We need a small magnetic rack for people who do bead clean-ups at the bench. It holds sixteen 1.5 mL snap-cap tubes and pulls the beads to the side wall, clear of the tip, so the liquid can be pipetted off. Users must see the liquid from the side. Caps are usually open then, and mustn't block the pipette or a neighbouring tube. Empty, keep the rack within 150 x 50 x 60 mm and 150 g.

The tubes are fixed: 10.8 mm barrel, usual rack hole 11.0 to 11.6 mm, 13 mm rim, 39 to 40.6 mm long, the last 18 mm tapering from 10.5 to 3.5 mm. The cap stays on a 4 mm strap that hinges 10 mm from the tube's axis. Its lid is 13 mm across and 1 mm thick, with a tab reaching 8.5 mm from the lid's centre and a plug 9.2 mm across and 3 mm long. Opened, it springs back with about 0.3 N at the tab. Leave 8 mm of seated tube to get hold of, and keep putting in and taking out under 2 N. A thumb may press with 50 N on a tube or near the rack's edge, and a finger may push sideways with 20 N on anything that sticks up. It mustn't tip on a 10 degree slope. It lives at 4 to 40 °C and gets wiped with 70% ethanol or 1% bleach, never soaked or autoclaved.

We'd make about 200 a year, and it has to be a cheap product. We're a small 3D-printing workshop: there's no money for a mould, and one person puts everything together by hand.

# The design

**1. What the tubes and hands ask for**

The tube sets most of the geometry. Its cone leans atan(3.5 / 18) = 11° from upright, and the beads have to collect on that face. The cap is the awkward part: it stays attached and springs back. The loads are 50 N down on a tube or near an edge, and 20 N sideways on whatever stands up.

**2. Two rows of eight, back to back**

A single row fails on length, since sixteen 13 mm rims take 208 mm against 150. Four rows of four fail on width, since at 13 mm spacing their holes alone take the whole 50 mm, and they hide the inner tubes. Two rows of eight fit, and every tube has an open side to look through.

I set the pitch at 16 mm. That leaves 3 mm between rims and 4.8 mm of material between 11.2 mm holes. Eight places make 128 mm.

**3. Caps stand upright along the middle**

Laying the caps right back doesn't work. An open lid then covers 13.5 to 28.5 mm from its own tube's axis. Even with the rows 38 mm apart, about the most that a 50 mm rack allows with 11.2 mm holes, two facing lids would land on each other.

So each cap is parked upright with its hinge towards the centre. A 2.6 mm fin separates the rows, with a 1.7 mm slot on each side for the lids' 1 mm edges. Outside each slot stands a 3 mm wall, notched 7.4 mm wide for the straps. What remains of the wall is a row of teeth that stops the lids springing shut.

- This fixes the row spacing. The hinge is 10 mm from the tube's axis and must lie over the slot, so the axes are 12.8 mm from the centre plane.
- The teeth end 47.6 mm above the bench. On a 39 mm tube the plug clears their corners by about 0.5 mm. On a 40.6 mm tube they still overlap the lid's edge by about 0.5 mm.
- The parked plug stops about 2.5 mm short of the tube's bore, so a pipette goes straight down.
- The slots run open from end to end, so a wipe can be drawn through.

The price is a habit to learn: the tube must be about 3.5 mm off its seat while the cap swings upright, and is then pushed home.

**4. Two supports keep the cone by its magnet**

The deck hole guides the barrel and a socket in the base holds the tip. The hole is drawn at 11.2 mm and should print at 11.0 to 11.1, the tight end of the usual range, so the tube can't wander far from its magnet.

The socket's mouth is 6.4 mm, narrowing to 4.4 mm. Its lowest 1 mm is upright, so the cap's spring can't lever the tip up a slope. An 8 mm mouth would catch a crooked tube better, but would cut 1.2 mm under the foot of the wedge that carries the magnets. The 6.4 mm mouth cuts 0.4 mm under it.

The deck's top is at 32.6 mm and the tip rests at 1.8 mm, so even a 39 mm tube stands 8.2 mm proud.

**5. Magnets that lean with the cone**

Each place gets one nickel-plated N42 neodymium block, 13 x 5 x 3 mm, magnetised through its thickness. Set upright, with the same 0.4 mm gap at its top, it would stand 13 x tan 11° = 2.5 mm further off at the bottom, just where the last liquid sits. I lean the wedge's faces 11° instead, which keeps the gap at 0.42 mm along the whole magnet.

The magnet spans from 1.8 to about 14.6 mm above the tip. Opposite magnets turn unlike poles outward, so they attract each other into their pockets.

**6. One body, with no ballast**

The section is a 3.4 mm base, the wedge, a 12 mm web and two deck wings. The wings thin from 7.8 mm at the root to 2.6 mm at the edge, which opens the view of the tubes.

The base is as wide as the deck, 43 mm. A thumb on a tube presses 12.8 mm from the centre, well inside the foot's 21.1 mm half-width. A 3 mm steel plate underneath would add about 130 g and break the mass limit, and the rack doesn't need it.

**7. Making it**

- **Body: filament printing in PLA.** At 200 a year there is no case for a mould, which would need side slides to reach under the deck. PLA softens near 55 °C, 15 above the working limit.
- **Orientation: base on the bed.** This keeps the holes round. Stood on end, the wings would need no supports, but the holes would print oval and all but the lowest teeth would start in mid-air. The cost is break-away supports under the wings, and teeth that bend across their layers.
- **What printing asks of the shape:** heights in whole 0.2 mm layers, a 0.4 mm chamfer at the bed for first-layer spread, and freestanding walls of at least 1.6 mm.
- **Magnet pockets:** 0.3 mm over the magnet in length and width. Two pads seat it, with 0.15 mm of glue space round them. Four crush ribs bite 0.05 mm a side and hold it while the glue sets.
- **Bought:** sixteen magnets a rack, and two-part epoxy that cures without heat.

**8. Putting it together**

1. Print the body, break off the supports, deburr the holes and clear the pockets.
2. Degrease the magnets and mark their poles.
3. Put epoxy in two opposite pockets.
4. Push one magnet onto its pads with a plastic tool, then its partner with the opposite pole outward.
5. Continue pair by pair, with like poles outward along a row.
6. Fill the glue to the face, so that bleach can't get behind the magnets. Wipe off the excess and let it set.
7. Try a tube in every place, then test one place with beads.

**9. Check against the brief**

- **Sixteen tubes, 150 x 50 x 60 mm:** met, at 128 x 43 x 52.4 mm.
- **150 g:** met, at about 104 g. Even printed solid, 100 cm³ of PLA at 1.24 g/cm³ plus 24 g of magnets is 148 g.
- **Beads on the wall, clear of the tip:** to be tested. Tip play of about 0.25 mm can open the gap to about 0.7 mm. The magnet starts only 1.8 mm above the tip, and in a full tube the upper liquid lies above it.
- **Liquid visible from the side:** met below the deck, through a 26.6 mm opening at the outer edge.
- **Caps out of the way:** to be tested. Parked lids clear the bore and the neighbours on 39 to 40.6 mm tubes, but little more than friction keeps a tube seated against its cap's spring, and a rise of about 0.5 mm frees the lid of the longest.
- **8 mm to hold:** met, with 1.8 + 39 - 32.6 = 8.2 mm on a 39 mm tube. In a full row, fingers take the rim's outer side. A deck 1 mm higher would open the view below it by as much, but leave only 7.2 mm to hold.
- **Under 2 N in and out:** met by estimate. The lid presses the teeth with 0.3 x 18.5 / 5.8 = 1 N. Teeth, hole and socket together bear about three times that, so friction of 0.3 gives 0.9 N. The rack itself weighs only 1 N, so it may need steadying.
- **50 N on a tube:** no tipping. The load goes through the 1.8 mm socket floor into the bench; denting there is to be tested.
- **50 N near the deck's edge:** met by hand sum between the middle holes, to be tested at the deck's ends. Taken 2 mm in from the edge, the lever to the hole centres is 6.7 mm. If one 4.8 x 5.5 mm bridge between holes takes it all, that is 14 MPa. At the end of the deck the bridge is 2.4 mm wide and sees 28 MPa, against about 50 for PLA along its layers at room temperature and less at 40 °C.
- **20 N sideways:** met by hand sum on the bare teeth and fin at room temperature, to be tested at 40 °C; not shown on a parked lid. At 25 MPa across the layers, pushed 2 mm below the top on a 6.2 mm lever, teeth only 1.6 mm thick would bear 15 N in the middle, where they are 8.6 mm wide, and about 7 N at an end, where they are 4.3 mm. At 3 mm an end tooth sees 20 x 6.2 x 6 / (4.3 x 3²) = 19 MPa. The fin has an 11 mm lever, and at an end corner only 11 mm of its length shares the load. There a 2 mm fin would see 30 MPa, and the 2.6 mm one sees 30 x (2 / 2.6)² = 18 MPa. A parked cap's spring loads the teeth with only about 1 N, but a finger's 20 N on its tab would make that 20 x 18.5 / 5.8 = 64 N if the lid didn't bend first. How much the lid passes on to the teeth, or to the fin when pushed the other way, must be worked out, and whichever can't bear it thickened. The rack should be carried by its deck.
- **10° slope:** met. Even with its centre of gravity at the fin's top it would tip only at atan(21.1 / 52.4) = 22°.
- **4 to 40 °C:** met for shape, as PLA softens near 55 °C; strength at 40 °C is still open. **Ethanol and bleach wiping:** to be tested, above all at the glue lines.
- **Cheap:** not costed; magnets, printing time and hand work must be priced before release.

One more weak spot: a tube pushed in well askew can perch on the socket's rim and must be straightened.

No rack is sold until the beads gather clear of the tip, the deck's ends and the socket floors hold 50 N at 40 °C, the end teeth and the fin's corners hold 20 N at 40 °C both bare and through a parked lid, the glue lines withstand wiping, 39 mm tubes come out of a full row, and both they and 40.6 mm tubes keep their caps parked.

design.py (build123d, millimetres) builds the pieces and their assembly, and ends with product, the parts list, where each made piece names the folder of its shop programs. Its other words: bodies: what moves as one, the first standing still; joins: how the copies of a body hold; joints: a tree, each at 0 in the pose drawn; after: joints that move first; holds_by: the pair that keeps a setting, or hand, or load; loose: taken away before the rest moves; stops: copies that meet at the end of a range; order: each copy with the way it comes from, and how far; show: about six seconds of the product at work; tube: a soft hose that may be pinched shut; carries: the load of its use; yearly: how many are made in a year; spec: the ratings, loads, sizes and flows of such a product.

FILE: design.py
"""Magnetic bead rack for sixteen 1.5 mL snap-cap tubes, in two rows back to back."""
from math import radians, tan

from build123d import *


# Body: one section along y, its heights in whole layers
LAYER = 0.2
LENGTH = 128
WIDTH = 43
HEIGHT = 52.4
BASE_T = 3.4
BED_CHAMFER = 0.4  # takes up the spread of the first layers
WEDGE_W = 20
WEDGE_H = 14
LEAN = 11  # of the wedge's faces and of the tube's cone, from upright
WEB_Z = 20
DECK_Z = 32.6  # leaves 8 of the shortest tube, 39 long, to hold
DECK_ROOT_T = 7.8
DECK_EDGE_T = 2.6
SLOT_Z = 39.4
WALL_Z = 47.6  # with NOTCH_W: under the open cap's plug, yet in the way of its lid, on tubes 39 to 40.6 long
WALL_T = 3  # this and the fin bear a finger's sideways push, even at their ends
FIN_T = 2.6
SLOT_W = 1.7  # an open cap stands in it on edge
WEB_W = FIN_T + 2 * (SLOT_W + WALL_T)

# Tube places
PER_ROW = 8
PITCH = 16
ROW_X = 12.8
HOLE_D = 11.2  # prints to 11.0 or 11.1 (tube 1.5 hole, 11.0 to 11.6); the 1.5 mL microtube's cone leads it in
SOCKET_MOUTH_D = 6.4
SOCKET_LEAD = 0.6
SOCKET_D = 4.4  # upright at the bottom, so that a springy cap can't lever the tip out
SOCKET_DEPTH = 1.6
NOTCH_W = 7.4

# Block magnets, poles on the large faces: north outward in one row, south in the other
MAGNET_L = 13
MAGNET_W = 5
MAGNET_T = 3
MAGNET_R = 0.4
MAGNET_PROUD = 0.3  # leaves 0.4 between the pole and the tube's cone
GLUE_GAP = 0.15  # all round and behind, filled with epoxy
POCKET_L = MAGNET_L + 2 * GLUE_GAP
POCKET_W = MAGNET_W + 2 * GLUE_GAP
POCKET_DEPTH = MAGNET_T - MAGNET_PROUD  # to the pads

# In each pocket two pads seat the magnet, and four crush ribs hold it while the epoxy sets
PAD_W = 1.2
PAD_PITCH = 8
CRUSH_R = 0.8
CRUSH_L = 2
CRUSH = 0.05  # a side

TUBE_PLACE = 3
TUBE_L = 40
TUBE_D = 10.8
TUBE_BORE = 9
TUBE_WALL = 0.8
CONE_D = 10.5
CONE_L = 18
TIP_R = 1.5
RIM_D = 13
RIM_T = 1.2
HINGE_REACH = 10
STRAP_W = 4
STRAP_T = 0.5
CAP_T = 1
TAB_W = 6
TAB_REACH = 8.5
TAB_R = 2
PLUG_L = 3
PLUG_LAND = 1
PLUG_GRIP = 0.2  # on the diameter; seals the mouth
PLUG_LEAD = 0.4
CAP_OPEN = 180
CAP_PARKED = 90
CAP_LIFT = 14  # the tube stands so far off its seat for its cap to swing right over the fin
TUBE_OUT = 40

DOWNWARD = (Align.CENTER, Align.CENTER, Align.MAX)
SLOPE = tan(radians(LEAN))
SEAT_Z = BASE_T - SOCKET_DEPTH
MOUTH_Z = SEAT_Z + TUBE_L
PLACES = [(i - (PER_ROW - 1) / 2) * PITCH for i in range(PER_ROW)]
TUBE_X, TUBE_Y = -ROW_X, PLACES[TUBE_PLACE]

# The middle of each magnet's back, in opposite pairs: z out of the wedge, y up its slope
POCKETS = [
    Pos(Y=place) * Rot(Z=side) * Pos(0, -WEDGE_W / 2, BASE_T) * Rot(X=90 - LEAN) * Pos(0, POCKET_L / 2, -POCKET_DEPTH)
    for place in PLACES
    for side in (90, -90)
]


def make_body():
    with BuildPart() as body:
        # Base, wedge, web, deck wings, cap walls and centre fin
        with BuildSketch(Plane.XZ):
            Polygon(
                (0, 0),
                (WIDTH / 2, 0),
                (WIDTH / 2, BASE_T),
                (WEDGE_W / 2, BASE_T),
                (WEDGE_W / 2 - WEDGE_H * SLOPE, BASE_T + WEDGE_H),
                (WEB_W / 2, WEB_Z),
                (WEB_W / 2, DECK_Z - DECK_ROOT_T),
                (WIDTH / 2, DECK_Z - DECK_EDGE_T),
                (WIDTH / 2, DECK_Z),
                (WEB_W / 2, DECK_Z),
                (WEB_W / 2, WALL_Z),
                (WEB_W / 2 - WALL_T, WALL_Z),
                (WEB_W / 2 - WALL_T, SLOT_Z),
                (FIN_T / 2, SLOT_Z),
                (FIN_T / 2, HEIGHT),
                (0, HEIGHT),
                align=None,
            )
            mirror(about=Plane.YZ)
        extrude(amount=LENGTH / 2, both=True)
        chamfer(body.faces().sort_by(Axis.Z)[0].edges(), BED_CHAMFER)

        # Holes that guide the barrels
        with BuildSketch(Plane.XY.offset(DECK_Z)):
            with GridLocations(2 * ROW_X, PITCH, 2, PER_ROW):
                Circle(HOLE_D / 2)
        extrude(amount=-DECK_ROOT_T, mode=Mode.SUBTRACT)

        # Sockets that catch, centre and carry the tips
        with Locations((0, 0, BASE_T)):
            with GridLocations(2 * ROW_X, PITCH, 2, PER_ROW):
                Cone(SOCKET_D / 2, SOCKET_MOUTH_D / 2, SOCKET_LEAD, align=DOWNWARD, mode=Mode.SUBTRACT)
                Cylinder(SOCKET_D / 2, SOCKET_DEPTH, align=DOWNWARD, mode=Mode.SUBTRACT)

        # Notches for the caps' hinges
        with BuildSketch(Plane.XY.offset(SLOT_Z)):
            with GridLocations(WEB_W - WALL_T, PITCH, 2, PER_ROW):
                Rectangle(WALL_T, NOTCH_W)
        extrude(amount=WALL_Z - SLOT_Z, mode=Mode.SUBTRACT)

        # Magnet pockets
        with BuildSketch(*POCKETS):
            Rectangle(POCKET_W, POCKET_L)
        extrude(amount=POCKET_DEPTH, mode=Mode.SUBTRACT)

        # Crush ribs, which stop short of the pockets' mouths
        with BuildSketch(*POCKETS):
            with GridLocations(MAGNET_W + 2 * (CRUSH_R - CRUSH), PAD_PITCH, 2, 2):
                Circle(CRUSH_R)
        extrude(amount=CRUSH_L)

        # Glue beds round the pads
        with BuildSketch(*POCKETS):
            Rectangle(POCKET_W, POCKET_L)
            with GridLocations(0, PAD_PITCH, 1, 2):
                Rectangle(POCKET_W, PAD_W, mode=Mode.SUBTRACT)
        extrude(amount=-GLUE_GAP, mode=Mode.SUBTRACT)
    return body.part


def make_magnet():
    with BuildPart() as magnet:
        with BuildSketch():
            Rectangle(MAGNET_W, MAGNET_L)
        extrude(amount=MAGNET_T)
        fillet(magnet.edges(), MAGNET_R)
    return magnet.part


def make_tube():
    tip = CONE_D / 2 - CONE_L * SLOPE
    with BuildPart() as tube:
        with BuildSketch(Plane.XZ) as wall:
            Polygon(
                (0, 0),
                (tip, 0),
                (CONE_D / 2, CONE_L),
                (TUBE_D / 2, TUBE_L - RIM_T),
                (RIM_D / 2, TUBE_L - RIM_T),
                (RIM_D / 2, TUBE_L),
                (TUBE_BORE / 2, TUBE_L),
                (TUBE_BORE / 2, CONE_L),
                (tip - TUBE_WALL / 2, TUBE_WALL),
                (0, TUBE_WALL),
                align=None,
            )
            fillet(wall.vertices().group_by(Axis.Y)[0].sort_by(Axis.X)[-1], TIP_R)
        revolve(axis=Axis.Z)

        # Lower half of the hinge strap
        with BuildSketch(Plane.XY.offset(TUBE_L)):
            with Locations((HINGE_REACH, 0)):
                Rectangle(HINGE_REACH - TUBE_D / 2, STRAP_W, align=(Align.MAX, Align.CENTER))
        extrude(amount=-STRAP_T)
    return tube.part


def make_tube_cap():
    plug = (TUBE_BORE + PLUG_GRIP) / 2
    with BuildPart() as cap:
        # Lid with its thumb tab
        with BuildSketch():
            Circle(RIM_D / 2)
            RectangleRounded(TAB_REACH, TAB_W, TAB_R, align=(Align.MAX, Align.CENTER))
        extrude(amount=CAP_T)

        # Upper half of the hinge strap
        with BuildSketch():
            Rectangle(HINGE_REACH, STRAP_W, align=(Align.MIN, Align.CENTER))
        extrude(amount=STRAP_T)

        # Hollow plug
        with BuildSketch(Plane.XZ):
            Polygon(
                (plug, 0),
                (plug - TUBE_WALL, 0),
                (plug - TUBE_WALL, -PLUG_L),
                (plug - PLUG_LEAD, -PLUG_L),
                (plug, -PLUG_LAND),
                align=None,
            )
        revolve(axis=Axis.Z)
    return cap.part


if __name__ == "__main__":
    body, magnet, tube, tube_cap = make_body(), make_magnet(), make_tube(), make_tube_cap()
    assembly = Compound(children=[
        Location() * body,  # Body-1
        *[pocket * magnet for pocket in POCKETS],  # Magnet
        Location((TUBE_X, TUBE_Y, SEAT_Z)) * tube,  # Tube-1
        Location((TUBE_X, TUBE_Y, MOUTH_Z)) * tube_cap,  # Tube cap-1
    ])

MAGNETS = [f"Magnet-{i + 1}" for i in range(len(POCKETS))]
MICROTUBE = {"bought": "snap-cap microtube 1.5 mL", "material": "PP medical", "finish": "clear", "prop": True}
RACK_N = 1  # the rack's weight
TUBE_N = 0.01  # an empty tube's weight; it slides freely in its hole
FRICTION = 0.3
HINGE_N = 0.3  # at the tab, holds the open cap upright
TEETH_N = HINGE_N * (HINGE_REACH + TAB_REACH) / (WALL_Z - MOUTH_Z)  # the parked lid presses on the teeth
DRAG_N = round(FRICTION * 3 * TEETH_N, 1)  # teeth, hole and socket together bear three times the lid's push
LID_CATCH = 1  # the teeth hold the lid over the last of the tube's way down; above, a finger does
MOVE_TUBE = {"joint": "tube.slide", "grip": "Tube-1", "at": [TUBE_X - RIM_D / 2, TUBE_Y, MOUTH_Z - RIM_T / 2],
             "hold": "Body-1", "by": [["Tube-1", "Body-1"]], "source": "worked"}
MOVE_OPEN_TUBE = {**MOVE_TUBE, "by": [["Tube-1", "Body-1"], ["Tube cap-1", "Body-1"], "living hinge"]}
MOVE_CAP = {"joint": "cap", "grip": "Tube cap-1", "at": [TUBE_X - TAB_REACH, TUBE_Y, MOUTH_Z + CAP_T / 2],
            "hold": "Tube-1", "by": [["Tube cap-1", "Tube-1"], "living hinge"], "source": "usual for snap caps"}

product = {
    "name": "Magnetic bead rack for 16 microtubes",
    "yearly": 200,
    "pieces": {
        "Body": {"folder": "body", "material": "PLA", "finish": "#fbb64c plastic"},
        "Magnet": {"bought": f"block magnet {MAGNET_L} x {MAGNET_W} x {MAGNET_T}, neodymium N42, nickel plated",
                   "material": "neodymium", "finish": "nickel", "grams": 1.5},
        "Tube": {**MICROTUBE, "grams": 0.8},
        "Tube cap": {**MICROTUBE, "grams": 0.2},
    },
    "bodies": {"rack": ["Body-1", *MAGNETS], "tube": ["Tube-1"], "cap": ["Tube cap-1"]},
    "joins": [[magnet, "Body-1", "glue"] for magnet in MAGNETS],
    "joints": [
        # The tube lifts out freely; it turns only when raised, as the notch keys its strap
        {"name": "tube", "type": "turn-slide", "on": "rack", "moves": "tube", "at": [TUBE_X, TUBE_Y, DECK_Z],
         "axis": [0, 0, 1], "range": [0, TUBE_OUT], "loose": True, "after": {"tube.slide": CAP_LIFT}},
        {"name": "cap", "type": "hinge", "on": "tube", "moves": "cap", "at": [TUBE_X + HINGE_REACH, TUBE_Y, MOUTH_Z],
         "axis": [0, 1, 0], "range": [0, CAP_OPEN], "after": {"tube.slide": CAP_LIFT}, "holds_by": ["Tube cap-1", "Tube-1"]},
    ],
    "stops": [{"joint": "tube.slide", "at": 0, "between": ["Tube-1", "Body-1"]},
              {"joint": "cap", "at": 0, "between": ["Tube cap-1", "Tube-1"]}],
    "order": [
        {"put": ["Body-1"]},
        # Pair by pair: opposite magnets draw each other onto their pads
        *[{"put": [magnet], "from": list(Plane(pocket).z_dir), "travel": 20} for magnet, pocket in zip(MAGNETS, POCKETS)],
        {"put": ["Tube-1", "Tube cap-1"], "from": [0, 0, 1], "travel": TUBE_OUT},  # by the user
    ],
    "show": [
        {"move": {"tube.slide": CAP_LIFT}, "seconds": 0.5},
        {"move": {"cap": CAP_PARKED}, "seconds": 0.8},
        {"move": {"tube.slide": 0}, "seconds": 1},
        {"move": {"tube.slide": TUBE_OUT}, "seconds": 1.5},
        {"move": {"cap": 0}, "seconds": 0.8},
        {"move": {"tube.slide": 0}, "seconds": 1.5},
    ],
    "carries": [{"on": ["Tube-1"], "newtons": 50}],  # a thumb that presses a seated tube's cap tight
    "spec": {
        "size": [LENGTH, WIDTH, HEIGHT],
        "grams": 104,
        "mates": [["Body-1", "tube 1.5 hole"]],
        "wetted": ["Tube-1", "Tube cap-1"],
        "meets": ["water", "ethanol", "bleach"],
        "range_c": [4, 40],
        "loads": [  # a finger on an end tooth, on the fin and on the deck's edge
            {"on": "Body-1", "newtons": 20, "way": [-1, 0, 0], "at": [WEB_W / 2, LENGTH / 2 - 3, WALL_Z - 2]},
            {"on": "Body-1", "newtons": 20, "way": [-1, 0, 0], "at": [FIN_T / 2, 0, HEIGHT - 2]},
            {"on": "Body-1", "newtons": 50, "way": [0, 0, -1], "at": [WIDTH / 2 - 2, 0, DECK_Z]},
        ],
        "acts": [
            {"act": "turn the hinge to its notch", **MOVE_TUBE, "joint": "tube.turn", "from": 180, "to": 0,
             "curve": [[180, 0.02], [0, 0.02]]},
            {"act": "tube into hole", **MOVE_TUBE, "from": TUBE_OUT, "to": CAP_LIFT,
             "curve": [[TUBE_OUT, -TUBE_N], [CAP_LIFT, -TUBE_N]]},
            {"act": "snap cap open", **MOVE_CAP, "from": 0, "to": CAP_PARKED,
             "curve": [[0, 0], [2, 15], [10, 0.2], [CAP_PARKED, HINGE_N]]},
            {"act": "push the tube home, its cap into the slot", **MOVE_OPEN_TUBE, "from": CAP_LIFT, "to": 0,
             "curve": [[CAP_LIFT, 0.2], [2 * LID_CATCH, 0.2], [LID_CATCH, DRAG_N], [0, DRAG_N]]},
            {"act": "pipette off the liquid", "mate": "tip 1000", "from": 0, "to": TUBE_L - TUBE_WALL,
             "at": [TUBE_X, TUBE_Y, MOUTH_Z], "hold": "Body-1", "by": ["tip touching the tube's floor"],
             "curve": [[0, 0], [TUBE_L - TUBE_WALL - 0.1, 0], [TUBE_L - TUBE_WALL, 0.5]], "source": "worked"},
            {"act": "tube from hole", **MOVE_OPEN_TUBE, "from": 0, "to": TUBE_OUT,
             "curve": [[0, DRAG_N], [LID_CATCH, DRAG_N], [2 * LID_CATCH, TUBE_N], [TUBE_OUT, TUBE_N]]},
            {"act": "snap cap close", **MOVE_CAP, "from": CAP_PARKED, "to": 0,
             "curve": [[CAP_PARKED, -HINGE_N], [10, 0.2], [2, 20], [0, 25]]},
            {"act": "lift", "mate": "bench", "from": 0, "to": 50, "grip": "Body-1",
             "at": [WIDTH / 2, 0, DECK_Z - DECK_EDGE_T / 2], "by": ["weight"],
             "curve": [[0, 0], [1, RACK_N], [50, RACK_N]], "source": "worked"},
        ],
    },
}
